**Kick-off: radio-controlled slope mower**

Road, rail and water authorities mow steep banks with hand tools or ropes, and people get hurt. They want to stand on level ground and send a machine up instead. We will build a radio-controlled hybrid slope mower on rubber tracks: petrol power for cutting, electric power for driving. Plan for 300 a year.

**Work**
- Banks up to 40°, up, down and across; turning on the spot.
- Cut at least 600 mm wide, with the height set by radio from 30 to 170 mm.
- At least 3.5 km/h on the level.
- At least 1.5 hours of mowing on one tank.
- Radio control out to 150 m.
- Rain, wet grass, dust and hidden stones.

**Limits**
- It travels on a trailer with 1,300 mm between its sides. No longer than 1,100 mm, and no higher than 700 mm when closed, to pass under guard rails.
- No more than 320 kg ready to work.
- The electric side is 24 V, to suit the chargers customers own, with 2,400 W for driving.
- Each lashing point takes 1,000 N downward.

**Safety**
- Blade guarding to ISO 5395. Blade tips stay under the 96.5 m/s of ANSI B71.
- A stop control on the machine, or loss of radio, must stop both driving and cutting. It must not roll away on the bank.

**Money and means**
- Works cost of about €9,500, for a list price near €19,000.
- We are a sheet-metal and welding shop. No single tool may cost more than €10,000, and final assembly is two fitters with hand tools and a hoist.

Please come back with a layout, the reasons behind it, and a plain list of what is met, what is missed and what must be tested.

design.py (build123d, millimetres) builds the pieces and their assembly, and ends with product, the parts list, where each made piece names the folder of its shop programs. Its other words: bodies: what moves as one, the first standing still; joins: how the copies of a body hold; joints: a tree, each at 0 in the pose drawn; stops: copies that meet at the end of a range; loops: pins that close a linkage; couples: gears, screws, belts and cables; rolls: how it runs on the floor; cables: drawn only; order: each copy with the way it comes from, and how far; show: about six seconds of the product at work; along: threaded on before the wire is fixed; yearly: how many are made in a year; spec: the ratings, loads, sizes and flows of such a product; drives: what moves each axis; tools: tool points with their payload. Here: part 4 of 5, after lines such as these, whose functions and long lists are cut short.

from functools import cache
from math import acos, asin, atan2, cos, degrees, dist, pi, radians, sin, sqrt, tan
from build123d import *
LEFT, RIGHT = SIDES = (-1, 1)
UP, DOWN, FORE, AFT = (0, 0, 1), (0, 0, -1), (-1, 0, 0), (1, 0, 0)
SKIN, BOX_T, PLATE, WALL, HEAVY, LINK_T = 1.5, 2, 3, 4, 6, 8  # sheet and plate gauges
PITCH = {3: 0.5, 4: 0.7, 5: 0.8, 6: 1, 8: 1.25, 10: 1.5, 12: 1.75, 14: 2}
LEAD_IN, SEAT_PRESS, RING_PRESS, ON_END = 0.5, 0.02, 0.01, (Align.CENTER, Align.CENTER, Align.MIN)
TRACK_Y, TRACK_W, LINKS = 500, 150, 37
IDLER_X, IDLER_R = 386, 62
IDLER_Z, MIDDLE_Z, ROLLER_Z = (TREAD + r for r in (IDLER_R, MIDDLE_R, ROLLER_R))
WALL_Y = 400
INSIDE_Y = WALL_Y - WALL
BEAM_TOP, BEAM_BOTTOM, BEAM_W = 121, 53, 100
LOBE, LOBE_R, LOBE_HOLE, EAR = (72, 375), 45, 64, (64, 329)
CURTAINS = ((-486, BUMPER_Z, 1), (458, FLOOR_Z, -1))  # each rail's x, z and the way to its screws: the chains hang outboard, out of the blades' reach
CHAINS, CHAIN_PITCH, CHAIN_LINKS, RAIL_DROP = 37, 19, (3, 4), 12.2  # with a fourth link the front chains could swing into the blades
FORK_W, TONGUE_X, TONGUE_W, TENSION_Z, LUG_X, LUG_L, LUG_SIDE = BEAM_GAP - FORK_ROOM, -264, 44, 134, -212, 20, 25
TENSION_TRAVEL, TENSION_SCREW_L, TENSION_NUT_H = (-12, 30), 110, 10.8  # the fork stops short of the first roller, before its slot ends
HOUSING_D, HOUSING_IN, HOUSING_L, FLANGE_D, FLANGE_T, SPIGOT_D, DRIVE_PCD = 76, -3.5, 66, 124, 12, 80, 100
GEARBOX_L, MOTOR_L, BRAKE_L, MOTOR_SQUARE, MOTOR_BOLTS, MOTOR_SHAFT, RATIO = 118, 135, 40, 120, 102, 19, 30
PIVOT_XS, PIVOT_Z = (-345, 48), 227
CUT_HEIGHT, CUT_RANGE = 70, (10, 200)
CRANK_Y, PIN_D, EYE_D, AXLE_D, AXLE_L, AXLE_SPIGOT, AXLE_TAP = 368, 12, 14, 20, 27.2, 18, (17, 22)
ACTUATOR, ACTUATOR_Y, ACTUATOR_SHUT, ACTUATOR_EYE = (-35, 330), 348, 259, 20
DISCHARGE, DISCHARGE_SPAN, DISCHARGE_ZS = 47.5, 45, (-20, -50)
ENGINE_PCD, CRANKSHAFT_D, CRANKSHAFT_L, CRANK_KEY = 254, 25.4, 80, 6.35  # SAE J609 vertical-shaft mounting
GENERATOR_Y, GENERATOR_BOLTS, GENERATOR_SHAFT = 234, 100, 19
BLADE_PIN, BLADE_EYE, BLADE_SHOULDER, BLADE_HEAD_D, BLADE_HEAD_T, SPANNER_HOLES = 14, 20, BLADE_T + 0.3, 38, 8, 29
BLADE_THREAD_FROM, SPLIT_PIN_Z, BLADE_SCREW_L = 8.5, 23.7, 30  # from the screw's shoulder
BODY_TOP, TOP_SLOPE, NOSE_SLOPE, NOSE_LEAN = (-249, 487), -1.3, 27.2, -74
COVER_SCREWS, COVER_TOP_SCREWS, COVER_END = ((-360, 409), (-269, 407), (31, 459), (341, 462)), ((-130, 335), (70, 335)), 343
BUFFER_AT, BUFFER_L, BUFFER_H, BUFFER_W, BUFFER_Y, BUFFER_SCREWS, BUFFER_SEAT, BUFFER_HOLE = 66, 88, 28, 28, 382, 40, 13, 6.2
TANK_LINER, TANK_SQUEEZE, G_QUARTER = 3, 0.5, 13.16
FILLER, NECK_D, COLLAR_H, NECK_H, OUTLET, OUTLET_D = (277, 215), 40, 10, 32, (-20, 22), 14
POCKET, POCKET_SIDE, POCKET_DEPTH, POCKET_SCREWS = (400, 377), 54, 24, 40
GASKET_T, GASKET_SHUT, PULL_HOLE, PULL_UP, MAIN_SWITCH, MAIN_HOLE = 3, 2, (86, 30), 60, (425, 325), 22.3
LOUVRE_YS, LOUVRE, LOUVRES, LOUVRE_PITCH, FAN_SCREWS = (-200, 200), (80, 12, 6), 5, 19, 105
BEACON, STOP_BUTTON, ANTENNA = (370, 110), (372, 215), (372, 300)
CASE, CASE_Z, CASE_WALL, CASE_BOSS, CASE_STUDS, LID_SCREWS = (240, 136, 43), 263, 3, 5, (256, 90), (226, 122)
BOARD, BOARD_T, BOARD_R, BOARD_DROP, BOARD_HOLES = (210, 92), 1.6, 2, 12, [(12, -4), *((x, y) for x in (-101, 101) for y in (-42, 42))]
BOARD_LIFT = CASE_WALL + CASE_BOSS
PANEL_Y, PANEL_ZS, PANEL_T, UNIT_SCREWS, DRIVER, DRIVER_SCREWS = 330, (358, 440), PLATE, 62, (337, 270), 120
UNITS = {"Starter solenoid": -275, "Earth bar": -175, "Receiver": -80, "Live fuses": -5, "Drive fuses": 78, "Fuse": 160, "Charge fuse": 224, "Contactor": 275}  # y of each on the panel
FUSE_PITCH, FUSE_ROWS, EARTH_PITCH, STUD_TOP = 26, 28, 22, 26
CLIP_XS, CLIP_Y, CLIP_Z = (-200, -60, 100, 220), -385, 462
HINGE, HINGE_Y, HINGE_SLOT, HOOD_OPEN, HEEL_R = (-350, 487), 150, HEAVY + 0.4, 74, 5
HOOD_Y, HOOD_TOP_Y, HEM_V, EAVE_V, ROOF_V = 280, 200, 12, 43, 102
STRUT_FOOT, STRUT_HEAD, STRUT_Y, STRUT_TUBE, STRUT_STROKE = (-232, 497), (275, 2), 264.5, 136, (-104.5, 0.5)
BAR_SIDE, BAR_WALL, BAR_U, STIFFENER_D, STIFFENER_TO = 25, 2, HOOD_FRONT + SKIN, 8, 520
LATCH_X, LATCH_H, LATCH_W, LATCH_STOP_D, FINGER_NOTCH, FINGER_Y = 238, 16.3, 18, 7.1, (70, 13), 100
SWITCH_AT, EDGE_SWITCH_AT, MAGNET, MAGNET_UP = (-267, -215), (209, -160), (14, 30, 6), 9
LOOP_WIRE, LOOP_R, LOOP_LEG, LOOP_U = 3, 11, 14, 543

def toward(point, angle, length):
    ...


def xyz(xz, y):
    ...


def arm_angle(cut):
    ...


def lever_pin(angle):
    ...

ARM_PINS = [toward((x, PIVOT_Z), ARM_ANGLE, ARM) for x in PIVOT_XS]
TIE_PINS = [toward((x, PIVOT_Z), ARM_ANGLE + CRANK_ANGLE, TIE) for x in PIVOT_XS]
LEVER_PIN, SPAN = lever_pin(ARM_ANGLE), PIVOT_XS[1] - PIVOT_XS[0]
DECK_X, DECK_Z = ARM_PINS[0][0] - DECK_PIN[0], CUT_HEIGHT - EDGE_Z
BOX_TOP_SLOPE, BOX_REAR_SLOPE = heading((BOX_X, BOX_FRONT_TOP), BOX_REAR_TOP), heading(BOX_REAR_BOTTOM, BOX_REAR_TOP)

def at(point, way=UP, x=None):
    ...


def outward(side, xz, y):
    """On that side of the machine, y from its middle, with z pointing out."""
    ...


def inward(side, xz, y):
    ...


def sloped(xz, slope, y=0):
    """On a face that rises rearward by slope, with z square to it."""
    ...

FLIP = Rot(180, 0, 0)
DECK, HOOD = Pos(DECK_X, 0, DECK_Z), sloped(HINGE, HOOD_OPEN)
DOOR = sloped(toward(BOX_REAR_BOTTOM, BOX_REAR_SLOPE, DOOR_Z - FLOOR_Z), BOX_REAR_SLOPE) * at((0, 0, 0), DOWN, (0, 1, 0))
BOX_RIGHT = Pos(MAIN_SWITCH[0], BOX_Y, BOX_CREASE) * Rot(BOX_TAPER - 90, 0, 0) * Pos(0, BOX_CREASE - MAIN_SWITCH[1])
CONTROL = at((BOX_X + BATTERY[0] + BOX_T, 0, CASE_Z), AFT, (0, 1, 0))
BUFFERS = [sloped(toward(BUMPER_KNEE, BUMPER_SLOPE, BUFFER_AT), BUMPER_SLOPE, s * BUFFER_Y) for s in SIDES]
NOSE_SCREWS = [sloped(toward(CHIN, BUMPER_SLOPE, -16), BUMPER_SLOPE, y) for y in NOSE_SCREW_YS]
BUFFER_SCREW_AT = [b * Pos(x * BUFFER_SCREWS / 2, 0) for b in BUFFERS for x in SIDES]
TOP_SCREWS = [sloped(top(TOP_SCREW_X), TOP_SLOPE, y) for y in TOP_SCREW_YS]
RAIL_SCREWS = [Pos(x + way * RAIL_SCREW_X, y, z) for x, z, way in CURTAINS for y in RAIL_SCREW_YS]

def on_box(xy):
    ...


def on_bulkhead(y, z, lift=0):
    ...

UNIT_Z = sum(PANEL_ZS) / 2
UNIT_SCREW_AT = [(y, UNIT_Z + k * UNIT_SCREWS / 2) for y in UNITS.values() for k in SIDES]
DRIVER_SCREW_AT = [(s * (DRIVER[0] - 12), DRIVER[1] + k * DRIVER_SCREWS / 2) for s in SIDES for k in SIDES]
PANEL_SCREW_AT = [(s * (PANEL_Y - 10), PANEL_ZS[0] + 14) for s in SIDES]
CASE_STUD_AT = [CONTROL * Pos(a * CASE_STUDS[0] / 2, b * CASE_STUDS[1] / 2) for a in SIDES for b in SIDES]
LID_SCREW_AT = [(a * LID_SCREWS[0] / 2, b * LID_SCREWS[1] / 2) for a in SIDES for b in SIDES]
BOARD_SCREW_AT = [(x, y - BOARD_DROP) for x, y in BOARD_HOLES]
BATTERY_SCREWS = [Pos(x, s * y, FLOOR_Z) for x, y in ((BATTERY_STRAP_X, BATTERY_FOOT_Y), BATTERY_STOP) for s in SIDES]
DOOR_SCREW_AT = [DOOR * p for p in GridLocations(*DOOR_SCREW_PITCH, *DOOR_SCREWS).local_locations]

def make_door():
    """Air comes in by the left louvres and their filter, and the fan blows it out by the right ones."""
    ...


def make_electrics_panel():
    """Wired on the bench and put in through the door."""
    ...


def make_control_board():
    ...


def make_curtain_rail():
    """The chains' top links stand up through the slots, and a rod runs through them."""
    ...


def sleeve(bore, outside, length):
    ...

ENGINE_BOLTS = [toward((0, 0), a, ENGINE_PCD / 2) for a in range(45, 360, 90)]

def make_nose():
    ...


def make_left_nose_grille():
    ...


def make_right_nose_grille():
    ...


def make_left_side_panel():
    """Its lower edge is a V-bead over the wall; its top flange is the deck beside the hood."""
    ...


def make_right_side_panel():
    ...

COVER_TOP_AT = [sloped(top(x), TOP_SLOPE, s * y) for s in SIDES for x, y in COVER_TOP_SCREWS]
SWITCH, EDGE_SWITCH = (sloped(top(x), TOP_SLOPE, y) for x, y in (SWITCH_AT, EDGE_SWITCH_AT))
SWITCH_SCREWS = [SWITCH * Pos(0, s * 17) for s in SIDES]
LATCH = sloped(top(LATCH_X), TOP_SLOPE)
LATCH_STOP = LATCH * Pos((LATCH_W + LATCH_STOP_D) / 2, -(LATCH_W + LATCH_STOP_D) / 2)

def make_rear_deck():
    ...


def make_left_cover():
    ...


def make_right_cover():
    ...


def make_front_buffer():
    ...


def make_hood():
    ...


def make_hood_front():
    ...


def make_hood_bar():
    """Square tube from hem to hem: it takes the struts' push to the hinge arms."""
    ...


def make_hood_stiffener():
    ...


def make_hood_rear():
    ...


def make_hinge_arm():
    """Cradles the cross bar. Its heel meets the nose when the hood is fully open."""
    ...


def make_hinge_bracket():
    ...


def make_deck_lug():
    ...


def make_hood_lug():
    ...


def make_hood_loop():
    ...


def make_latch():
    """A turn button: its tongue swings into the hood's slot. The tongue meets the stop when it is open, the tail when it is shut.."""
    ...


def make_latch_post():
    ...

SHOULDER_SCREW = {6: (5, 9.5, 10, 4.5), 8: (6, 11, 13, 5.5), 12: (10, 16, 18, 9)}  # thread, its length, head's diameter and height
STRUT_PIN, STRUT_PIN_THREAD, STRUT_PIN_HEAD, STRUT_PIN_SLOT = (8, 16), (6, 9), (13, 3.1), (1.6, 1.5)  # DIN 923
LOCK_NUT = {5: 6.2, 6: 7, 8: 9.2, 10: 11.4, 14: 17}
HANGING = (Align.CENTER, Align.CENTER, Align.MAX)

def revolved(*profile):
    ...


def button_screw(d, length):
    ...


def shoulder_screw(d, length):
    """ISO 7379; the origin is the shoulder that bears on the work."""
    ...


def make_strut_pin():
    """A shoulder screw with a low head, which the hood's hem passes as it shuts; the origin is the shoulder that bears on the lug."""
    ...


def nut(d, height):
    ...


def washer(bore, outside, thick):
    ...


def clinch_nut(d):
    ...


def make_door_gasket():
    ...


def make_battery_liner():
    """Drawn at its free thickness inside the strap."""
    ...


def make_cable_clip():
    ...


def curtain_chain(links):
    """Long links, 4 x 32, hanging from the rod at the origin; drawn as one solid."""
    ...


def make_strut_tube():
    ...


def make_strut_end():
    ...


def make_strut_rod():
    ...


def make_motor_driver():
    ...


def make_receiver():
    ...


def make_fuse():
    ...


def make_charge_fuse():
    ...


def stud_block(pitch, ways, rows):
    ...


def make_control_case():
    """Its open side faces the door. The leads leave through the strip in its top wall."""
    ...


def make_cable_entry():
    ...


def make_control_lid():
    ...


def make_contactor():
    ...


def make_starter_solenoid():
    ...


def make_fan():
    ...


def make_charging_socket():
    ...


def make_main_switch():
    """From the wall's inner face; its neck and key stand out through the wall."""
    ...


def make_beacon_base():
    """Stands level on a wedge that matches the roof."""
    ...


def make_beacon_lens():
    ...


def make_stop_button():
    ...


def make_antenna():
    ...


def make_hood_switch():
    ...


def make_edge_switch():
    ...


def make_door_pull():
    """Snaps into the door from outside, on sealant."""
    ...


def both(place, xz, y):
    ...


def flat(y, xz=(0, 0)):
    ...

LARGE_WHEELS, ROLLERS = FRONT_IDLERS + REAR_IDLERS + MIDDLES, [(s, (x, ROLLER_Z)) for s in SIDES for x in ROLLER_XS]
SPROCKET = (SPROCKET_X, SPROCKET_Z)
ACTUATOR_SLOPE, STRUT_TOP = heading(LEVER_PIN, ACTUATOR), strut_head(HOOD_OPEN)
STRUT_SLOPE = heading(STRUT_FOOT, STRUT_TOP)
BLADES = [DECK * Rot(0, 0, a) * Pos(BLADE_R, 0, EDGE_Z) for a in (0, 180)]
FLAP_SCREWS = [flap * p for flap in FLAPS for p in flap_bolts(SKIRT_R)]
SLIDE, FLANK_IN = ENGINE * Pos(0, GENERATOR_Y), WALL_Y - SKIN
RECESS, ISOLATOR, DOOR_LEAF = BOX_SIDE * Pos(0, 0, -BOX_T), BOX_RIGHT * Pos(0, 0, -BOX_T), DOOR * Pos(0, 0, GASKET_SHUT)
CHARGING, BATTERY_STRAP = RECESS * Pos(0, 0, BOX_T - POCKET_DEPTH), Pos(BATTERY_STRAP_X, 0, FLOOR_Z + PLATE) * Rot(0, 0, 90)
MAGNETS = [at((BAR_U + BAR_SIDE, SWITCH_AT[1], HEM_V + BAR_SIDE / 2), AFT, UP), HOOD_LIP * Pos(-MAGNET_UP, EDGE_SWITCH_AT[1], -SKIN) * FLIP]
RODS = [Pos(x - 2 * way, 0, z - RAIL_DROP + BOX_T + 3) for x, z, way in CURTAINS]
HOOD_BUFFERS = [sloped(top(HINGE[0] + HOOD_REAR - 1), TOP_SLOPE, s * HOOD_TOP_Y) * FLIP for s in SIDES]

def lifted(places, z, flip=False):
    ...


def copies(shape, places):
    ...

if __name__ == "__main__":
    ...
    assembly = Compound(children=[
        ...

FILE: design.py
        BATTERY_STRAP * make_battery_liner(),  # Battery liner-1
        *copies(clinch_nut(6), lifted(BATTERY_SCREWS, PLATE + BOX_T)),  # Battery nut
        *copies(button_screw(6, 10), lifted(BATTERY_SCREWS, 0, True)),  # Battery screw
        on_bulkhead(0, 0) * make_electrics_panel(),  # Electrics panel-1
        *copies(button_screw(6, 12), [on_bulkhead(*p, PANEL_T) for p in PANEL_SCREW_AT]),  # Panel screw
        *copies(clinch_nut(6), [on_bulkhead(*p, -PLATE) * FLIP for p in PANEL_SCREW_AT]),  # Panel nut
        CONTROL * make_control_case(),  # Control case-1
        CONTROL * make_cable_entry(),  # Cable entry-1
        CONTROL * Pos(0, -BOARD_DROP, BOARD_LIFT) * make_control_board(),  # Control board-1
        *copies(button_screw(3, 6), [CONTROL * Pos(*p, BOARD_LIFT + BOARD_T) for p in BOARD_SCREW_AT]),  # Board screw
        CONTROL * Pos(0, 0, CASE[2]) * make_control_lid(),  # Control lid-1
        *copies(button_screw(4, 12), [CONTROL * Pos(*p, CASE[2] + CASE_WALL) for p in LID_SCREW_AT]),  # Lid screw
        on_bulkhead(UNITS["Starter solenoid"], UNIT_Z, PANEL_T) * make_starter_solenoid(),  # Starter solenoid-1
        on_bulkhead(UNITS["Receiver"], UNIT_Z, PANEL_T) * make_receiver(),  # Receiver-1
        on_bulkhead(UNITS["Earth bar"], UNIT_Z, PANEL_T) * stud_block(EARTH_PITCH, 6, 1),  # Earth bar-1
        on_bulkhead(UNITS["Live fuses"], UNIT_Z, PANEL_T) * stud_block(FUSE_PITCH, 3, 2),  # Live fuses-1
        on_bulkhead(UNITS["Drive fuses"], UNIT_Z, PANEL_T) * stud_block(FUSE_PITCH, 2, 2),  # Drive fuses-1
        on_bulkhead(UNITS["Charge fuse"], UNIT_Z, PANEL_T) * make_charge_fuse(),  # Charge fuse-1
        on_bulkhead(UNITS["Fuse"], UNIT_Z, PANEL_T) * make_fuse(),  # Fuse-1
        on_bulkhead(UNITS["Contactor"], UNIT_Z, PANEL_T) * make_contactor(),  # Contactor-1
        *copies(revolved((0, 0), (2.5, 0), (2.5, 14.4), (1.9, 15), (0, 15)), [on_bulkhead(*p) for p in UNIT_SCREW_AT] + lifted(CASE_STUD_AT, -BOX_T)),  # Unit stud
        *copies(nut(5, LOCK_NUT[5]), [on_bulkhead(*p, PANEL_T + 5) for p in UNIT_SCREW_AT] + lifted(CASE_STUD_AT, CASE_WALL)),  # Unit nut
        *copies(make_motor_driver(), [on_bulkhead(s * DRIVER[0], DRIVER[1]) * Rot(0, 0, 90 - 90 * s) for s in SIDES]),  # Motor driver
        *copies(button_screw(5, 12), [on_bulkhead(*p, 5) for p in DRIVER_SCREW_AT]),  # Driver screw
        *copies(clinch_nut(5), [on_bulkhead(*p, -PLATE) * FLIP for p in DRIVER_SCREW_AT]),  # Driver nut
        CHARGING * make_charging_socket(),  # Charging socket-1
        *copies(button_screw(4, 8), [CHARGING * Pos(s * POCKET_SCREWS / 2, 0, 3) for s in SIDES]),  # Pocket screw
        *copies(clinch_nut(4), [CHARGING * Pos(s * POCKET_SCREWS / 2, 0, -BOX_T) * FLIP for s in SIDES]),  # Pocket nut
        ISOLATOR * make_main_switch(),  # Main switch-1
        *copies(button_screw(5, 10), [BOX_RIGHT * Pos(0, s * POCKET_SCREWS / 2) for s in SIDES]),  # Isolator screw
        on_box(BEACON) * make_beacon_base(),  # Beacon base-1
        on_box(BEACON) * Rot(0, BOX_TOP_SLOPE, 0) * make_beacon_lens(),  # Beacon lens-1
        on_box(ANTENNA) * make_antenna(),  # Antenna-1
        *copies(nut(12, 6), lifted([on_box(BEACON), on_box(ANTENNA)], -BOX_T, True)),  # Roof nut
        on_box(STOP_BUTTON) * make_stop_button(),  # Stop button-1
        on_box(STOP_BUTTON) * Pos(0, 0, -BOX_T) * FLIP * nut(22, 6),  # Stop button nut-1
        DOOR * make_door_gasket(),  # Door gasket-1
        DOOR_LEAF * make_door(),  # Door-1
        DOOR_LEAF * Pos(0, PULL_UP, SKIN) * make_door_pull(),  # Door pull-1
        DOOR_LEAF * Pos(LOUVRE_YS[0], 0) * Box(120, 120, 10, align=HANGING),  # Air filter-1
        *copies(clinch_nut(6), lifted(DOOR_SCREW_AT, -BOX_T, True)),  # Door nut
        *copies(button_screw(6, 12), lifted(DOOR_SCREW_AT, GASKET_SHUT + SKIN)),  # Door screw
        DOOR_LEAF * Pos(LOUVRE_YS[1], 0) * make_fan(),  # Fan-1
        *copies(button_screw(5, 12), [DOOR_LEAF * Pos(LOUVRE_YS[1] + a * FAN_SCREWS / 2, b * FAN_SCREWS / 2, SKIN) for a in SIDES for b in SIDES]),  # Fan screw

        Pos() * make_nose(),  # Nose-1
        Pos() * make_left_nose_grille(),  # Left nose grille-1
        Pos() * make_right_nose_grille(),  # Right nose grille-1
        Pos() * make_left_side_panel(),  # Left side panel-1
        Pos() * make_right_side_panel(),  # Right side panel-1
        Pos() * make_rear_deck(),  # Rear deck-1
        *copies(clinch_nut(6), lifted(NOSE_SCREWS, -PLATE, True) + lifted(TOP_SCREWS, -SKIN - PLATE, True) + both(inward, EAR, FLANK_IN)),  # Body nut
        *copies(button_screw(6, 10), lifted(NOSE_SCREWS, SKIN) + TOP_SCREWS),  # Body screw
        *copies(button_screw(6, 12), both(outward, EAR, WALL_Y + HEAVY)),  # Ear screw
        *copies(make_cable_clip(), [inward(LEFT, (x, CLIP_Z), FLANK_IN) for x in CLIP_XS]),  # Cable clip
        Pos() * make_left_cover(),  # Left cover-1
        Pos() * make_right_cover(),  # Right cover-1
        *copies(clinch_nut(5), [inward(s, p, FLANK_IN) for s in SIDES for p in COVER_SCREWS] + lifted(COVER_TOP_AT + SWITCH_SCREWS, -SKIN, True)),  # Cover nut
        *copies(button_screw(5, 6), [outward(s, p, WALL_Y + SKIN) for s in SIDES for p in COVER_SCREWS] + lifted(COVER_TOP_AT, SKIN)),  # Cover screw
        SWITCH * make_hood_switch(),  # Hood switch-1
        EDGE_SWITCH * make_edge_switch(),  # Edge switch-1
        EDGE_SWITCH * Pos(0, 0, -SKIN) * FLIP * nut(12, 4),  # Edge switch nut-1
        *copies(button_screw(5, 10), lifted(SWITCH_SCREWS, 5)),  # Switch screw
        *copies(make_front_buffer(), BUFFERS),  # Front buffer
        *copies(shoulder_screw(6, BUFFER_SEAT - 1), BUFFER_SCREW_AT),  # Buffer screw
        *copies(nut(5, LOCK_NUT[5]), lifted(BUFFER_SCREW_AT, -PLATE, True)),  # Buffer nut
        *copies(make_curtain_rail(), [Pos(x, 0, z) * Rot(0, 0, 90 - 90 * way) for x, z, way in CURTAINS]),  # Curtain rail
        *copies(button_screw(5, 8), lifted(RAIL_SCREWS, -BOX_T, True)),  # Rail screw
        *copies(clinch_nut(5), lifted(RAIL_SCREWS, PLATE)),  # Rail nut
        *copies(curtain_chain(CHAIN_LINKS[0]), [RODS[0] * Pos(0, (k - (CHAINS - 1) / 2) * CHAIN_PITCH) for k in range(CHAINS)]),  # Front chain
        *copies(curtain_chain(CHAIN_LINKS[1]), [RODS[1] * Pos(0, (k - (CHAINS - 1) / 2) * CHAIN_PITCH) for k in range(CHAINS)]),  # Rear chain
        *copies(revolved((0, 0), (3, 0), (3, -770), (0, -770)), [r * at((0, 385, 0), (0, 1, 0)) for r in RODS]),  # Curtain rod
        *copies(nut(6, LOCK_NUT[6]), [r * outward(s, (0, 0), 375) for r in RODS for s in SIDES]),  # Rod nut

        HOOD * make_hood(),  # Hood-1
        HOOD * make_hood_front(),  # Hood front-1
        HOOD * make_hood_rear(),  # Hood rear-1
        HOOD * Pos(BAR_U + BAR_SIDE / 2, 0, HEM_V + BAR_SIDE / 2) * make_hood_bar(),  # Hood bar-1
        *copies(make_hood_stiffener(), [HOOD * p for p in flat(HOOD_Y - SKIN - STIFFENER_D / 2, (BAR_U + BAR_SIDE, EAVE_V - 6))]),  # Hood stiffener
        *copies(make_hinge_arm(), [HOOD * p for p in flat(HINGE_Y + HEAVY / 2)]),  # Hinge arm
        *copies(make_hood_lug(), [HOOD * p * FLIP for p in flat(HOOD_Y - SKIN - HEAVY / 2, STRUT_HEAD)]),  # Hood lug
        *copies(make_hood_loop(), [HOOD * p for p in both(outward, (LOOP_U, (HEM_V + EAVE_V) / 2 - 1), HOOD_Y + LOOP_WIRE / 2)]),  # Hood loop
        *copies(Box(*MAGNET, align=ON_END), [HOOD * p for p in MAGNETS]),  # Hood magnet
        *copies(make_hinge_bracket(), flat(HINGE_Y - 1 - HEAVY / 2, HINGE)),  # Hinge bracket
        *copies(shoulder_screw(8, 8), both(outward, HINGE, HINGE_Y - 1)),  # Hinge pin
        *copies(make_deck_lug(), [sloped(STRUT_FOOT, TOP_SLOPE, s * (STRUT_Y - 8 - HEAVY / 2)) for s in SIDES]),  # Deck lug
        *copies(make_strut_tube(), [sloped(STRUT_TOP, STRUT_SLOPE + 90, s * STRUT_Y) for s in SIDES]),  # Strut tube
        *copies(make_strut_end(), [sloped(STRUT_TOP, STRUT_SLOPE + 90, s * STRUT_Y) for s in SIDES]),  # Strut end
        *copies(make_strut_rod(), [sloped(STRUT_FOOT, STRUT_SLOPE - 90, s * STRUT_Y) for s in SIDES]),  # Strut rod
        *copies(make_strut_pin(), both(outward, STRUT_FOOT, STRUT_Y - 8) + both(inward, STRUT_TOP, STRUT_Y + 8)),  # Strut pin
        *copies(nut(6, 3), both(inward, STRUT_FOOT, STRUT_Y - 8 - HEAVY) + both(outward, STRUT_TOP, STRUT_Y + 8 + HEAVY) + both(inward, HINGE, HINGE_Y - 1 - HEAVY)),  # Pin nut
        *copies(revolved((0, 0), (10, 0), (10, -10, 3), (0, -10)), HOOD_BUFFERS),  # Hood buffer
        LATCH * make_latch_post(),  # Latch post-1
        LATCH_STOP * Pos(0, 0, -SKIN) * sleeve(4, LATCH_STOP_D, 22),  # Latch stop-1
        LATCH * Pos(0, 0, LATCH_H) * make_latch(),  # Latch-1
        LATCH * Pos(0, 0, LATCH_H + PLATE + 0.1) * washer(8.4, 16, 0.5),  # Latch spring-1
        LATCH * shoulder_screw(8, 20),  # Latch pin-1
        LATCH * Pos(0, 0, -SKIN) * FLIP * nut(6, LOCK_NUT[6]),  # Latch nut-1
    ])


# ---------------------------------------------------------------- The product

def some(name, count, group=0):
    """The names of count copies; group 1 is the next count of them, and so on."""
    return [f"{name}-{group * count + k + 1}" for k in range(count)]


def one(names, group=0):
    return [f"{name}-{group + 1}" for name in names.split(", ")]


def put(names, way=None, travel=40, **more):
    return {"put": [names] if isinstance(names, str) else names, **({"from": way, "travel": travel} if way else {}), **more}


def way_of(place, sign=1):
    return [round(sign * v, 4) for v in Plane(place).z_dir]


def thread(d, start, end, male=False, pitch=None):
    return {"male": male, "d": d, "pitch": pitch or PITCH[d], "from": start, "to": end}


def made(material, finish, names, **more):
    return {name: {"folder": name.lower().replace(" ", "_"), "material": material, "finish": finish, **more} for name in names.split(", ")}


def bought(what, names, finish=None, grams=None, **more):
    return {name: {"bought": what, **({"finish": finish} if finish else {}), **({"grams": grams} if grams else {}), **more} for name in names.split(", ")}


def shoulder(d, length, names):
    size, tail = SHOULDER_SCREW[d][:2]
    return bought(f"shoulder screw ISO 7379 {d} x {length}", names, "blackened steel", material="alloy steel 42CrMo4", threads=[thread(size, [0, 0, 0], [0, 0, -tail], True)])


GREY, GREEN, BLACK, ZINC, ALU = "#45464b paint", "#9ee01c paint", "#1d1d20 paint", "zinc steel", "aluminium"
S235, DC01, STAINLESS = "mild steel S235", "steel DC01", "stainless steel 304"
ENGINE_UNIT = "petrol engine 452 cc 13 hp, vertical shaft, governed to 2500 rpm, with 24 V starter, fuel pump, fuel-cut solenoid, spark-arresting muffler, speed pick-up and throttle servo"
GEARBOX_UNIT = "planetary gearbox 120, 30:1, 250 N m, hollow keyed input and output"
MOTOR_UNIT = "brushless motor 24 V 1200 W 3000 rpm, with Hall sensors and spring-applied brake 8 N m"
ACTUATOR_UNIT = "linear actuator 24 V 2500 N, stroke 100, self-locking, with limit switches and position potentiometer"
CASE_UNIT = "polycarbonate case 240 x 136 x 46, IP66, with lugs and split cable entry"
GENERATOR_UNIT, STRUT_UNIT, BEACON_UNIT = "generator 28 V 2500 W with rectifier and regulator", "gas strut 150 N, 259 long, stroke 105", "LED beacon 24 V 5 W, amber, with wedge foot"

pieces = {
    **made(S235, GREY, "Side wall, Tower plate, Left track beam, Right track beam, Beam plate, Short rib, Tall rib, Front plate, Bulkhead, Tank shelf, Front cheek, Rear cheek, "
                       "Cross member, Tie down, Pivot boss, Left actuator bracket, Right actuator bracket, Cable hanger, Lug web, Tension fork, Lift crank, Crank axle, Actuator boss, "
                       "Cross tube, Tube flange, Hinge arm, Hinge bracket, Deck lug, Hood lug, Hood bar, Hood stiffener"),
    **made(DC01, GREY, "Box shell, Left box end, Right box end, Switch pocket, Door, Curtain rail, Nose, Left nose grille, Right nose grille, Left side panel, Right side panel, "
                       "Rear deck, Hood, Hood front, Hood rear"),
    **made(DC01, GREEN, "Left cover, Right cover"),
    **made(S235, BLACK, "Bearing housing, Roller, Sprocket plate, Tie rod, Deck top, Deck skirt, Left deck rail, Right deck rail, Belt cover, Engine mount, Generator slide, Carrier hub, Latch"),
    **made("high-strength steel S700MC", BLACK, "Blade carrier"),
    **made(S235, GREY, "Tension lug", threads=[thread(12, [0, 0, TENSION_Z - BEAM_TOP], [LUG_L, 0, TENSION_Z - BEAM_TOP])]),
    **made("cast iron", BLACK, "Idler, Middle wheel"),
    **made("ductile iron", "#303034 paint", "Sprocket"),
    **made("free-cutting steel 11SMnPb30", ZINC, "Idler bush, Fork bush, Roller bush, Sprocket spacer, Latch post, Engine pulley, Generator pulley"),
    **made(DC01, ZINC, "Battery strap, Battery stop, Tank strap, Electrics panel"),
    **made(STAINLESS, "stainless steel", "Hood loop, Tail pipe"),
    **made("steel C45", "blackened steel", "Drive shaft"),
    **made("alloy steel 42CrMo4", "blackened steel", "Blade"),
    **made("alloy steel 42CrMo4", "blackened steel", "Blade screw", threads=[thread(BLADE_PIN, [0, 0, BLADE_THREAD_FROM], [0, 0, BLADE_SCREW_L], True)]),
    **made("rubber EPDM", "black rubber", "Front buffer"),
    **made("rubber NBR", "black rubber", "Discharge flap"),
    **made("HDPE", "black plastic", "Fuel tank"),
    **made("FR4", "green", "Control board"),

    **bought("rubber track 150 x 60 x 37, steel cored", "Track", "black rubber", 13000, material="rubber NR"),
    **bought("sealed ball bearing 6204-2RS", "Wheel bearing inner", "steel", 35),
    **bought("sealed ball bearing 6204-2RS", "Wheel bearing outer", "steel", 70),
    **bought("sealed ball bearing 6202-2RS", "Roller bearing inner", "steel", 15),
    **bought("sealed ball bearing 6202-2RS", "Roller bearing outer", "steel", 30),
    **bought("sealed ball bearing 6007-2RS", "Shaft bearing inner", "steel", 55),
    **bought("sealed ball bearing 6007-2RS", "Shaft bearing outer", "steel", 100),
    **bought(GEARBOX_UNIT, "Gearbox case", ALU, 5200, threads=[*(thread(10, [*toward((0, 0), a, DRIVE_PCD / 2), 0], [*toward((0, 0), a, DRIVE_PCD / 2), 24]) for a in range(0, 360, 90)),
             *(thread(8, [a * MOTOR_BOLTS / 2, b * MOTOR_BOLTS / 2, GEARBOX_L], [a * MOTOR_BOLTS / 2, b * MOTOR_BOLTS / 2, GEARBOX_L - 18]) for a in SIDES for b in SIDES)]),
    **bought(GEARBOX_UNIT, "Gearbox output", "steel", 1500),
    **bought(GEARBOX_UNIT, "Gearbox input", "steel", 300),
    **bought(MOTOR_UNIT, "Motor stator", BLACK, 4000),
    **bought(MOTOR_UNIT, "Motor rotor", "steel", 1600),
    **bought(MOTOR_UNIT, "Motor brake", BLACK, 900),
    **bought(ACTUATOR_UNIT, "Actuator case", ALU, 1500),
    **bought(ACTUATOR_UNIT, "Actuator rod", "stainless steel", 300),
    **bought(ENGINE_UNIT, "Engine block", ALU, 17500, threads=[thread(10, [*p, 0], [*p, 24]) for p in ENGINE_BOLTS]),
    **bought(ENGINE_UNIT, "Engine shroud", "black plastic", 2000),
    **bought(ENGINE_UNIT, "Crankshaft", "steel", 9500, threads=[thread(11.11, [0, 0, -CRANKSHAFT_L], [0, 0, 32 - CRANKSHAFT_L], pitch=1.27)]),
    **bought(ENGINE_UNIT, "Muffler", "blackened steel", 1900),
    **bought(ENGINE_UNIT, "Starter motor", BLACK, 1800),
    **bought(ENGINE_UNIT, "Throttle servo", "black plastic", 60),
    **bought(GENERATOR_UNIT, "Generator stator", ALU, 4800, threads=[thread(8, [s * GENERATOR_BOLTS / 2, 0, 0], [s * GENERATOR_BOLTS / 2, 0, 20]) for s in SIDES]),
    **bought(GENERATOR_UNIT, "Generator rotor", "steel", 2400, threads=[thread(8, [0, 0, -30], [0, 0, -10])]),
    **bought("cogged V-belt XPA 757", "Belt", "black rubber", 95, material="rubber CR"),
    **bought(STRUT_UNIT, "Strut tube", BLACK, 40),
    **bought(STRUT_UNIT, "Strut end", ZINC, 15),
    **bought(STRUT_UNIT, "Strut rod", "chrome", 55),
    **bought("sealed lead-acid battery 12 V 32 Ah", "Battery", "black plastic", 9900),
    **bought("brushless motor driver 24 V, 60 A from the supply, 150 A peak in the phases", "Motor driver", ALU, 620),
    **bought("radio receiver 2.4 GHz, 5 V, S.Bus", "Receiver", "black plastic", 30),
    **bought("MEGA fuse 150 A 32 V in its holder", "Fuse", "black plastic", 90),
    **bought("fuse block with a common bar and MIDI fuses 70 A, 100 A and 23 A, 32 V", "Live fuses", "black plastic", 190),
    **bought("fuse block with a common bar and two MIDI fuses 70 A 32 V", "Drive fuses", "black plastic", 130),
    **bought("blade fuse 15 A 32 V in its holder", "Charge fuse", "black plastic", 25),
    **bought("bus bar 250 A with six M8 studs", "Earth bar", "brass", 210),
    **bought(CASE_UNIT, "Control case", "grey plastic", 250, threads=[*(thread(3, [*p, BOARD_LIFT], [*p, CASE_WALL]) for p in BOARD_SCREW_AT), *(thread(4, [*p, CASE[2]], [*p, CASE[2] - 14]) for p in LID_SCREW_AT)]),
    **bought(CASE_UNIT, "Cable entry", "black rubber", 12),
    **bought("lid with foamed-in seal, for the 240 x 136 case", "Control lid", "grey plastic", 115),
    **bought("self-adhesive EPDM sponge tape 19 x 3, laid as a frame", "Door gasket", "black rubber", 20, material="foam"),
    **bought("self-adhesive EPDM sponge tape 28 x 10 x 850", "Battery liner", "black rubber", 35, material="foam"),
    **bought("filter foam 120 x 120 x 10, with a self-adhesive rim", "Air filter", "black rubber", 5, material="foam"),
    **bought("contactor 200 A, coil 24 V 0.4 A", "Contactor", "black plastic", 380),
    **bought("starter solenoid 150 A, coil 24 V 1.5 A", "Starter solenoid", "brass", 210),
    **bought("fan 120 x 25, 24 V 4 W, IP55, with finger guard", "Fan", "black plastic", 150, threads=[thread(5, [a * FAN_SCREWS / 2, b * FAN_SCREWS / 2, 0], [a * FAN_SCREWS / 2, b * FAN_SCREWS / 2, -25]) for a in SIDES for b in SIDES]),
    **bought("charging socket 24 V 10 A with cap and fuse", "Charging socket", "grey plastic", 45),
    **bought("battery main switch 24 V 200 A, M10 studs, with auxiliary contact", "Main switch", "#c0281e plastic", 260,
             threads=[thread(5, [0, s * POCKET_SCREWS / 2, 0], [0, s * POCKET_SCREWS / 2, -12]) for s in SIDES]),
    **bought(BEACON_UNIT, "Beacon base", "#f07800 plastic", 70, threads=[thread(12, [0, 0, 0], [0, 0, -12], True)]),
    **bought(BEACON_UNIT, "Beacon lens", "#ff8c0a plastic", 30),
    **bought("puck antenna 2.4 GHz", "Antenna", "black plastic", 45, threads=[thread(12, [0, 0, 0], [0, 0, -12], True)]),
    **bought("emergency stop button 22 mm, normally closed, 24 V 16 A", "Stop button", "#c0281e plastic", 50, threads=[thread(22, [0, 0, 0], [0, 0, -14], True, 1)]),
    **bought("panel nut M22 x 1", "Stop button nut", "brass", 10, threads=[thread(22, [0, 0, 0], [0, 0, 6], pitch=1)]),
    **bought("magnetic safety switch 24 V 0.5 A", "Hood switch", "black plastic", 35),
    **bought("magnetic safety switch M12 x 1, 24 V 0.5 A", "Edge switch", "black plastic", 12, threads=[thread(12, [0, 0, 0], [0, 0, -14], True, 1)]),
    **bought("panel nut M12 x 1", "Edge switch nut", "brass", 5, threads=[thread(12, [0, 0, 0], [0, 0, 4], pitch=1)]),
    **bought("snap-in flush pull 110 x 54", "Door pull", "black plastic", material="PA6"),
    **bought("ferrite magnet 30 x 14 x 6", "Hood magnet", "grey plastic", 12),
    **bought("spin-weld filler neck 40 x 3", "Filler neck", "black plastic", material="HDPE", threads=[thread(NECK_D, [0, 0, 0], [0, 0, 14], True, 3)]),
    **bought("fuel cap 40 x 3, with gasket and roll-over vent valve", "Fuel cap", "black plastic", 45, material="PA6", threads=[thread(NECK_D, [0, 0, -13], [0, 0, 0], pitch=3)]),
    **bought("spin-weld tank boss G1/4, with weighted pick-up", "Fuel outlet", "black plastic", material="HDPE", threads=[thread(G_QUARTER, [0, 0, 14], [0, 0, 2], pitch=1.337)]),
    **bought("petrol solenoid valve 24 V 0.4 A, normally closed, with filter, G1/4 and barb", "Fuel valve", "brass", 190, threads=[thread(G_QUARTER, [0, 0, 0], [0, 0, -10], True, 1.337)]),
    **bought("grommet 25 x 19", "Grommet", "black rubber", 3, material="rubber EPDM"),
    **bought("self-adhesive rubber strip 14 x 12 x 200", "Tank pad", "black rubber", 38, material="rubber NBR"),
    **bought("self-adhesive rubber strip 28 x 3 x 600", "Tank liner", "black rubber", 58, material="rubber NBR"),
    **bought("push-in rubber plug 64", "Tower plug", "black rubber", 11, material="rubber EPDM"),
    **bought("push-in rubber plug 32", "Pivot cap", "black rubber", 3, material="rubber EPDM"),
    **bought("self-adhesive cable clip 16 x 16, for 4 mm", "Cable clip", "black plastic", 1, material="PA6"),
    **bought("flanged bush 20 x 23 x 21.5, steel with a PTFE lining", "Pivot bush", "steel"),
    **bought("flanged bush 12 x 14 x 9, steel with a PTFE lining", "Link bush", "steel"),
    **bought("long-link chain DIN 763, 4 mm, 3 links", "Front chain", ZINC, 28),
    **bought("long-link chain DIN 763, 4 mm, 4 links", "Rear chain", ZINC, 37),
    **bought("circlip DIN 472 62 x 2", "Circlip", "blackened steel", material="spring steel", flexible=True),
    **bought("parallel key DIN 6885 10 x 8 x 56", "Shaft key", "steel"),
    **bought("parallel key DIN 6885 6 x 6 x 20", "Generator key", "steel"),
    **bought("square key 1/4 x 2 1/2 in", "Crankshaft key", "steel"),
    **bought("hexagon bolt 7/16-20 UNF x 1 1/4 in, grade 8", "Carrier bolt", ZINC, threads=[thread(11.11, [0, 0, 0], [0, 0, -32], True, 1.27)]),
    **bought("hardened washer 11.5 x 56 x 5", "Carrier washer", ZINC),
    **bought("slotted nut DIN 935 M14 x 2", "Slotted nut", ZINC, threads=[thread(14, [0, 0, 0], [0, 0, 16])]),
    **bought("split pin ISO 1234 3.2 x 32", "Split pin", ZINC, flexible=True),
    **bought("large washer ISO 7093 M10", "Pivot washer, Sprocket washer", ZINC),
    **bought("hardened washer 8.4 x 24 x 3", "Pulley washer", ZINC),
    **bought("slotted shoulder screw DIN 923 M6 x 16, class 5.8", "Strut pin", ZINC, threads=[thread(STRUT_PIN_THREAD[0], [0, 0, 0], [0, 0, -STRUT_PIN_THREAD[1]], True)]),
    **shoulder(12, 10, "Link pin"), **shoulder(12, 20, "Actuator pin"), **shoulder(8, 8, "Hinge pin"), **shoulder(8, 20, "Latch pin"), **shoulder(6, 12, "Buffer screw"),
    **{name: {"bought": size, "finish": ZINC} for size, names in {
        "ISO4017 M14x120": "Axle bolt", "ISO4017 M10x120": "Roller bolt", "ISO4017 M12x110": "Tension screw", "ISO4017 M10x25": "Engine bolt",
        "ISO4017 M10x16": "Flange bolt, Deck bolt", "ISO4017 M6x70": "Jack screw", "ISO4017 M6x16": "Slide bolt", "ISO7380 M6x20": "Flap screw", "ISO7380 M4x12": "Lid screw",
        "ISO4017 M8x20": "Mount bolt, Generator bolt", "ISO7380 M8x20": "Pulley bolt", "ISO4762 M10x40": "Housing screw", "ISO4762 M10x30": "Sprocket screw", "ISO4762 M8x25": "Motor screw",
        "ISO7380 M10x16": "Pivot screw", "ISO7380 M6x12": "Ear screw, Panel screw, Hatch screw, Door screw", "ISO7380 M6x10": "Body screw, Battery screw, Strap screw",
        "ISO7380 M5x12": "Fan screw, Driver screw", "ISO7380 M5x10": "Switch screw, Isolator screw", "ISO7380 M5x8": "Rail screw", "STUD M5x15": "Unit stud",
        "ISO7380 M5x6": "Cover screw", "ISO7380 M4x8": "Pocket screw", "ISO7380 M3x6": "Board screw", "ROD M6x770": "Curtain rod",
        "ISO7040 M14": "Axle nut", "ISO7040 M10": "Roller nut", "ISO7040 M8": "Mount nut", "ISO7040 M6": "Rod nut, Latch nut, Flap nut", "ISO4032 M12": "Tension nut",
        "ISO7040 M5": "Unit nut, Buffer nut", "ISO4032 M10": "Link nut", "ISO4035 M12": "Roof nut", "ISO4035 M6": "Pin nut", "STANDOFF M4x22": "Latch stop",
        "CLINCH M6": "Body nut, Door nut, Battery nut, Strap nut, Panel nut, Hatch nut, Slide nut", "CLINCH M5": "Cover nut, Driver nut, Rail nut", "CLINCH M4": "Pocket nut",
        "ISO7089 M14": "Axle washer, Blade washer", "ISO7089 M10": "Roller washer, Deck washer", "ISO7089 M6": "Flap washer, Slide washer", "DIN137 M8": "Latch spring"}.items() for name in names.split(", ")},
    **bought("FOOT 20x10", "Hood buffer"),
}

bodies, joints, joins, loops, couples, stops, drives, order = {"chassis": ["Side wall-1"]}, [], [], [], [], [], [], []
ACROSS, ROLLING = (0, 1, 0), (0, -1, 0)
SIDE_NAMES = list(enumerate(zip(SIDES, ("left", "right"))))


def joint(name, kind, on, members, place, axis=ACROSS, **more):
    """A body of that name, and the joint that carries it."""
    bodies[name] = members
    joints.append({"name": name, "type": kind, "on": on, "moves": name, "at": place, "axis": axis, **more})


def join(how, base, others):
    joins.extend([other, base, how] for other in others)


def weld_on(base, names, way, travel=60):
    """MIG fillets and stitches."""
    join("weld", base, names)
    return [put(name, way, travel) for name in names]


def clinch(base, names, way):
    join("press", base, names)
    return put(names, way, 10)


def group(name, steps, *way, **more):
    return [{"group": name, "steps": steps}, put("@" + name, *way, **more)]


def turns(mm):
    """Degrees of the tension screw or its nut."""
    return 360 * mm / PITCH[12]


# Every screw that has no lock nut, jam nut or split pin goes in with threadlocker: high strength for the carrier bolt, medium for the rest.
# The axle bolts are tightened to 70 N m (M14) and 25 N m (M10), which their bushes bear.

# Chassis weldment
order += [put("Bulkhead-1"), clinch("Bulkhead-1", some("Body nut", 7)[3:], way_of(TOP_SCREWS[0], -1)), clinch("Bulkhead-1", some("Panel nut", 2) + some("Driver nut", 4), FORE),
          clinch("Bulkhead-1", some("Strap nut", 2), AFT), clinch("Bulkhead-1", some("Rail nut", 3, 1), UP), *weld_on("Bulkhead-1", ["Tank shelf-1"], FORE, 100)]

for i, (s, side) in SIDE_NAMES:
    out, into, wall, beam, bracket = (0, s, 0), (0, -s, 0), f"Side wall-{i + 1}", f"{side.title()} track beam-1", f"{side.title()} actuator bracket-1"
    order += group(f"{side} frame", [
        put(beam), *weld_on(beam, one("Beam plate", i), DOWN, 80), *weld_on(beam, one("Tension lug", i), UP), *weld_on(beam, [wall], into), *weld_on(wall, one("Tower plate", i), UP, 400),
        *weld_on(beam, one("Lug web", i), UP),
        *weld_on(beam, some("Short rib", 3, i) + some("Tall rib", 3, i), out, 160), *weld_on(wall, some("Pivot boss", 2, i) + [f"Tie down-{2 * i + 1}"], out),
        *weld_on(wall, [bracket, *one("Front cheek, Cable hanger", i)], into), *weld_on(bracket, [f"Actuator boss-{2 * i + 2}"], into)], out, 110)
    join("weld", "Front plate-1", one("Front cheek", i))
    join("weld", f"Lug web-{i + 1}", [wall, f"Tension lug-{i + 1}"])
    join("weld", wall, ["Bulkhead-1", "Tank shelf-1", "Front plate-1", *some("Short rib", 3, i)[:2], some("Tall rib", 3, i)[0]])
    join("weld", f"Tower plate-{i + 1}", [beam, some("Short rib", 3, i)[2], *some("Tall rib", 3, i)[1:]])
    order += weld_on(wall, one("Rear cheek", i), DOWN, 100)
    join("weld", "Bulkhead-1", [f"Rear cheek-{i + 1}", f"{side.title()} box end-1"])
order += weld_on("Bulkhead-1", ["Cross member-1"], DOWN, 100)
join("weld", "Cross member-1", some("Rear cheek", 2))
order += group("front plate", [put("Front plate-1"), clinch("Front plate-1", some("Body nut", 3), way_of(NOSE_SCREWS[0], -1)), clinch("Front plate-1", some("Rail nut", 3), UP)], FORE, 150)
order += group("box shell", [put("Box shell-1"), clinch("Box shell-1", some("Door nut", len(DOOR_SCREW_AT)), way_of(DOOR, -1))], AFT, 160)
join("weld", "Bulkhead-1", ["Box shell-1"])
for i, (s, side) in SIDE_NAMES:
    end = f"{side.title()} box end-1"
    pocket = [] if i else [*weld_on(end, ["Switch pocket-1"], (0, -s, 0)), clinch("Switch pocket-1", some("Pocket nut", 2), way_of(RECESS, -1))]
    order += group(f"{side} box end", [put(end), *pocket, *weld_on(end, [f"Tie down-{2 * i + 2}"], (0, s, 0))], (0, s, 0), 60)
    join("press", f"Tower plate-{i + 1}", one("Tower plug", i))
    join("weld", "Box shell-1", [end])
order += [put(f"Tower plug-{i + 1}", (0, s, 0), 10) for i, s in enumerate(SIDES)]

# Tank
join("weld", "Fuel tank-1", one("Filler neck, Fuel outlet"))  # spin-welded
joins += [[grommet, hanger, "snap"] for grommet, hanger in zip(some("Grommet", 2, 3), some("Cable hanger", 2))]
join("snap", "Bulkhead-1", some("Grommet", 6))
join("glue", "Bulkhead-1", ["Tank pad-1"])
join("glue", "Tank strap-1", ["Tank liner-1"])
order += [put(some("Grommet", 6), AFT, 10), put(some("Grommet", 2, 3), UP, 10), put("Tank pad-1", path=[(0, 0, -5), (-100, 0, 0)]),
          *group("tank", [put("Fuel tank-1"), put("Filler neck-1", UP), put("Fuel outlet-1", FORE), put("Fuel valve-1", FORE)], path=[(-100, 0, 0), (0, 0, 260)]),
          *group("tank strap", [put("Tank strap-1"), put("Tank liner-1", AFT, 100)], FORE, 100), put(some("Strap screw", 2), FORE, 20)]

# Wheels, tensioners and track drives
for i, (s, side) in SIDE_NAMES:
    out, into, beam, track, fork = (0, s, 0), (0, -s, 0), f"{side.title()} track beam-1", f"Track-{i + 1}", f"Tension fork-{i + 1}"
    tension, screw, lock, jam, drive = (f"{side} {name}" for name in ("tensioner", "tension screw", "rear tension nut", "front tension nut", "drive"))
    lug, free = (LUG_X, s * TRACK_Y, TENSION_Z), turns(TONGUE_X + TENSION_SCREW_L - LUG_X - LUG_L - TENSION_NUT_H)
    joint(screw, "screw", "chassis", one("Tension screw", i), lug, AFT, pitch=PITCH[12], range=[turns(mm) for mm in TENSION_TRAVEL],
          after={lock: free, jam: turns(-TENSION_TRAVEL[1]), tension: TENSION_TRAVEL[0]})
    joint(lock, "screw", screw, one("Tension nut", i), lug, AFT, pitch=PITCH[12], range=[0, free])
    joint(jam, "screw", screw, one("Tension nut", i + 2), lug, AFT, pitch=PITCH[12], range=[turns(-TENSION_TRAVEL[1]), 0])
    joint(tension, "slide", "chassis", [fork, *one("Axle washer, Axle bolt, Axle nut", i), *some("Fork bush", 2, i), *some("Wheel bearing inner", 2, i)], (-IDLER_X, s * TRACK_Y, IDLER_Z), AFT,
          range=TENSION_TRAVEL, after={jam: turns(-TENSION_TRAVEL[1]), screw: turns(TENSION_TRAVEL[1])}, holds_by=[f"Axle washer-{i + 1}", beam])
    stops += [{"joint": tension, "at": TENSION_TRAVEL[0], "between": [f"Axle bolt-{i + 1}", beam]}, {"joint": tension, "at": TENSION_TRAVEL[1], "between": [fork, beam]}]
    order += [*group(screw, [put(f"Tension screw-{i + 1}"), put(f"Tension nut-{i + 1}", FORE, 100)], AFT, 90), put(f"Tension nut-{i + 3}", FORE, 60), put(fork, DOWN, 120)]
    wheels = [("front idler", f"Idler-{i + 1}", "Wheel", i, some("Fork bush", 2, i)), ("rear idler", f"Idler-{i + 3}", "Wheel", i + 2, some("Idler bush", 2, i)),
              ("middle wheel", f"Middle wheel-{i + 1}", "Wheel", i + 4, some("Idler bush", 2, i + 2)),
              *((f"roller {k + 1}", f"Roller-{4 * i + k + 1}", "Roller", 4 * i + k, some("Roller bush", 2, 4 * i + k)) for k in range(4))]
    for name, wheel, kind, k, bushes in wheels:
        inner, outer, axle = some(f"{kind} bearing inner", 2, k), some(f"{kind} bearing outer", 2, k), "Axle" if kind == "Wheel" else kind
        joint(f"{side} {name}", "hinge", tension if name == "front idler" else "chassis", [wheel, *outer], xyz((LARGE_WHEELS if kind == "Wheel" else ROLLERS)[k][1], s * TRACK_Y), ROLLING)
        couples.append({"follows": f"{side} {name}", "drive": drive, "between": [wheel, f"Sprocket-{i + 1}"], "belt": track})  # the track is toothed at the sprocket only
        join("press", wheel, outer)
        joins += [[bush, ring, "press"] for bush, ring in zip(bushes, inner)]
        steps = [put(wheel)]
        for e, way in enumerate(SIDES):  # the bush is pressed in on the bench, over an anvil under the inner ring; the bearing then goes into the wheel by its outer ring
            steps += group(f"{side} {name} bearing {e + 1}", [put([inner[e], outer[e]]), put(bushes[e], (0, way, 0), 30)], (0, way, 0), 30)
        order += group(f"{side} {name}", steps, DOWN, 140)
    for axle, ks in (("Axle", [w[3] for w in wheels[:3]]), ("Roller", [w[3] for w in wheels[3:]])):
        order += [put([f"{axle} {part}-{k + 1}" for k in ks], way, travel) for part, way, travel in (("washer", out, 10), ("bolt", out, 130), ("nut", into, 25))]

    shaft, housing, sprocket = one("Drive shaft, Bearing housing, Sprocket", i)
    inner, outer, keys = some("Shaft bearing inner", 2, i), some("Shaft bearing outer", 2, i), some("Shaft key", 2, i)
    joint(drive, "hinge", "chassis", [shaft, sprocket, *inner, *keys, *one("Gearbox output, Sprocket spacer, Sprocket plate, Sprocket washer, Sprocket screw", i)], xyz(SPROCKET, s * TRACK_Y), ROLLING)
    joint(f"{side} motor", "hinge", "chassis", one("Motor rotor, Gearbox input", i), xyz(SPROCKET, s * (INSIDE_Y - GEARBOX_L)), ROLLING)
    couples.append({"follows": f"{side} motor", "drive": drive, "ratio": RATIO, "between": one("Gearbox input, Gearbox output", i), "unit": True})
    drives.append({"joint": drive, "by": one("Motor stator, Motor rotor", i), "rated": 105, "peak": 250, "speed": 600, "brake": True})
    join("press", housing, outer)
    join("press", shaft, inner + keys)
    join("snap", housing, one("Circlip", i))
    order += group(f"{side} hub", [put(housing), put([inner[1], outer[1]], out, 30), put(f"Circlip-{i + 1}", out, 15), put(shaft, into, 150), put([inner[0], outer[0]], into, 90),
                                   put(f"Sprocket spacer-{i + 1}", out, 80), put(keys, AFT, 15)], out, 90)
    order += group(f"{side} gearmotor", [put(one("Gearbox case, Gearbox output, Gearbox input", i)), put(one("Motor stator, Motor rotor, Motor brake", i), into), put(some("Motor screw", 4, i), into, 30)],
                   path=[(0, -s * 68, 0), (0, 0, 300)])
    order += [put(some("Housing screw", 4, i), out, 45), *(put(name, out, 70) for name in one("Sprocket, Sprocket plate, Sprocket washer, Sprocket screw", i))]

# Deck lift: two parallelograms whose front cranks the cross tube joins, with an actuator on each. A side's linkage is pinned on the bench, and goes into its bushes as one.
STROKE = [dist(lever_pin(arm_angle(cut)), ACTUATOR) - dist(LEVER_PIN, ACTUATOR) for cut in CUT_RANGE]
DECK_COPIES = [*one("Deck top, Deck skirt, Left deck rail, Right deck rail, Belt cover, Engine mount, Engine block, Engine shroud, Muffler, Tail pipe, Starter motor, Throttle servo, "
                    "Generator stator, Generator slide, Jack screw, Belt"), *some("Link bush", 2), *some("Link bush", 2, 2),
               *(copy for names, count in (("Discharge flap, Generator bolt", 2), ("Engine bolt, Deck washer, Deck bolt, Slide nut, Slide washer, Slide bolt", 4),
                                           ("Mount bolt, Mount nut, Hatch nut, Hatch screw", 6), ("Flap screw, Flap washer, Flap nut", 8)) for k in range(count) for copy in one(names, k))]
FRONT = "front cranks"
joint(FRONT, "hinge", "chassis", ["Cross tube-1", *some("Tube flange", 2), *some("Flange bolt", 6)], (PIVOT_XS[0], 0, PIVOT_Z), ROLLING)
for i, (s, side) in SIDE_NAMES:
    out, into, y, rail = (0, s, 0), (0, -s, 0), s * CRANK_Y, f"{side.title()} deck rail-1"
    rear, tie, barrel, ram = (f"{side} {name}" for name in ("rear crank", "tie rod", "actuator", "lift"))
    pins, nuts, bushes, eyes, eye_boss = some("Link pin", 4, i), some("Link nut", 4, i), some("Link bush", 4, i), some("Actuator pin", 2, i), f"Actuator boss-{2 * i + 1}"
    joint(rear, "hinge", "chassis", [], (PIVOT_XS[1], y, PIVOT_Z), ROLLING)
    cranks, keepers = [], []
    for e, name in enumerate((FRONT, rear)):
        crank, axle, bush, boss, *keeper = one("Lift crank, Crank axle, Pivot bush, Pivot boss, Pivot washer, Pivot screw, Pivot cap", 2 * i + e)
        bodies[name] += [crank, axle, *keeper[:2], *pins[e::2], *nuts[e::2], *([] if e else [eyes[0], eye_boss])]
        join("press", boss, [bush, keeper[2]])
        cranks.append([put(crank), *weld_on(crank, [axle], out), *weld_on(crank, [] if e else [eye_boss], into)])
        keepers += [put(copy, out, 25) for copy in keeper]
    joint(tie, "hinge", FRONT, [f"Tie rod-{i + 1}", *bushes[2:]], xyz(TIE_PINS[0], y))
    joint(barrel, "hinge", "chassis", one("Actuator case", i), xyz(ACTUATOR, s * ACTUATOR_Y))
    joint(ram, "slide", barrel, one("Actuator rod", i), xyz(LEVER_PIN, s * ACTUATOR_Y), xyz(toward((0, 0), ACTUATOR_SLOPE, -1), 0), range=STROKE)
    loops += [{"between": pair, "at": place, "axis": ACROSS} for pair, place in (([tie, rear], xyz(TIE_PINS[1], y)), ([ram, FRONT], xyz(LEVER_PIN, s * ACTUATOR_Y)), (["deck", rear], xyz(ARM_PINS[1], y)))]
    drives.append({"joint": ram, "by": one("Actuator case, Actuator rod", i), "rated": 2500, "peak": 3000, "speed": 8, "brake": True})
    join("press", f"Tie rod-{i + 1}", bushes[2:])
    join("press", rail, bushes[:2])
    linkage = [put(rail), put(bushes[:2], out, 15), *group(f"{side} front crank", cranks[0], out, 30), *group(rear, cranks[1], out, 30),
               *group(tie, [put(f"Tie rod-{i + 1}"), put(bushes[2:], out, 15)], into, 30), put(pins, into, 30), put(nuts, out, 20)]
    order += [put(some("Pivot bush", 2, i), into, 30), *group(f"{side} linkage", linkage, into, 40), *keepers]
order += group("cross tube", [put("Cross tube-1"), *(step for i, s in enumerate(SIDES) for step in weld_on("Cross tube-1", one("Tube flange", i), (0, s, 0), 20))], DOWN, 320)
for i, s in enumerate(SIDES):
    order += [*(put(bolt, path=[(0, -s * 30, 0), (0, 0, rise)]) for bolt, rise in zip(some("Flange bolt", 3, i), (250, 250, -250))),
              put(one("Actuator case, Actuator rod", i), UP, 200), put(some("Actuator pin", 2, i), (0, -s, 0), 50)]

# Deck, engine and cutter. At 2500 rpm the tips run at 90 m/s, under the 96.5 of ANSI B71. The deck is raised against the rails' tabs and bolted from below.
joint("deck", "hinge", FRONT, DECK_COPIES, xyz(ARM_PINS[0], -CRANK_Y))
joint("cutter", "hinge", "deck", [*one("Crankshaft, Crankshaft key, Engine pulley, Carrier hub, Blade carrier, Carrier washer, Carrier bolt"),
                                  *(copy for k in (0, 1) for copy in one("Blade screw, Blade washer, Slotted nut, Split pin", k))], (DECK_X, 0, DECK_Z), DOWN)
joint("generator", "hinge", "deck", one("Generator rotor, Generator key, Generator pulley, Pulley washer, Pulley bolt"), (DECK_X, GENERATOR_Y, DECK_Z), DOWN)
couples.append({"follows": "generator", "drive": "cutter", "between": one("Generator pulley, Engine pulley"), "belt": "Belt-1"})
drives.append({"joint": "cutter", "by": one("Engine block, Crankshaft"), "rated": 25, "peak": 28, "speed": 15000})
join("press", "Crankshaft-1", ["Crankshaft key-1"])
join("press", "Generator rotor-1", ["Generator key-1"])
cutter = [put("Blade carrier-1"), *weld_on("Blade carrier-1", ["Carrier hub-1"], UP)]
for k, place in enumerate(BLADES):
    joint(f"blade {k + 1}", "hinge", "cutter", one("Blade", k), tuple(place.position), UP, holds_by="load")  # flung out as it spins; a stone knocks it right round
    cutter += [*(put(copy, DOWN, 45) for copy in one("Blade, Blade screw", k)), *(put(copy, UP, 30) for copy in one("Blade washer, Slotted nut", k)), put(f"Split pin-{k + 1}", in_place="opened")]
generator = [put("Generator slide-1"), put(one("Generator stator, Generator rotor"), UP, 60), put(some("Generator bolt", 2), DOWN, 25), put("Generator key-1", AFT, 15),
             *(put(copy, DOWN, 35) for copy in one("Generator pulley, Pulley washer, Pulley bolt"))]
power = [put("Engine mount-1"), clinch("Engine mount-1", some("Slide nut", 4), DOWN), put(one("Engine block, Engine shroud, Crankshaft, Muffler, Starter motor, Throttle servo"), UP, 100),
         *weld_on("Muffler-1", ["Tail pipe-1"], ACROSS, 25), put(some("Engine bolt", 4), DOWN, 30), put("Crankshaft key-1", AFT, 15), put("Engine pulley-1", DOWN, 90),
         *group("generator", generator, UP, 60), put(some("Slide washer", 4), UP, 10), put(some("Slide bolt", 4), UP, 20), put("Jack screw-1", ACROSS, 75),
         put("Belt-1", in_place="wound")]  # an endless belt, laid on with the generator slid in
flaps = [put(f"Discharge flap-{i + 1}", (*toward((0, 0), s * DISCHARGE, 1), 0), 30) for i, s in enumerate(SIDES)]
for k, place in enumerate(FLAP_SCREWS):
    flaps += [put(f"Flap screw-{k + 1}", way_of(place, -1), 25), *(put(copy, way_of(place), 15) for copy in one("Flap washer, Flap nut", k))]
order += group("deck", [put("Deck top-1"), *weld_on("Deck top-1", ["Deck skirt-1"], DOWN), clinch("Deck top-1", some("Hatch nut", 6), UP), *flaps, *group("power unit", power, UP, 100),
                        put(some("Mount bolt", 6), DOWN, 30), put(some("Mount nut", 6), UP, 15), put("Belt cover-1", DOWN, 80), put(some("Hatch screw", 6), DOWN, 20),
                        *group("cutter", cutter, DOWN, 80), put("Carrier washer-1", DOWN, 10), put("Carrier bolt-1", DOWN, 40)], DOWN, 450)
order += [put(some("Deck washer", 4), DOWN, 10), put(some("Deck bolt", 4), DOWN, 25)]

# Electrics
UNIT_STUDS, UNIT_NUTS = (some(name, len(UNIT_SCREW_AT) + len(CASE_STUD_AT)) for name in ("Unit stud", "Unit nut"))
join("press", "Electrics panel-1", UNIT_STUDS[:-4])
join("press", "Battery stop-1", UNIT_STUDS[-4:])
joins += [["Battery liner-1", "Battery strap-1", "glue"], ["Door gasket-1", "Box shell-1", "glue"], ["Air filter-1", "Door-1", "glue"], ["Door pull-1", "Door-1", "snap"]]
controls = [put("Battery stop-1"), clinch("Battery stop-1", some("Battery nut", 2, 1), UP), put(UNIT_STUDS[-4:], FORE, 20), put(one("Control case, Cable entry"), AFT, 20), put(UNIT_NUTS[-4:], AFT, 15),
            *(put(copy, AFT, 50) for copy in ("Control board-1", some("Board screw", len(BOARD_HOLES)), "Control lid-1", some("Lid screw", 4)))]
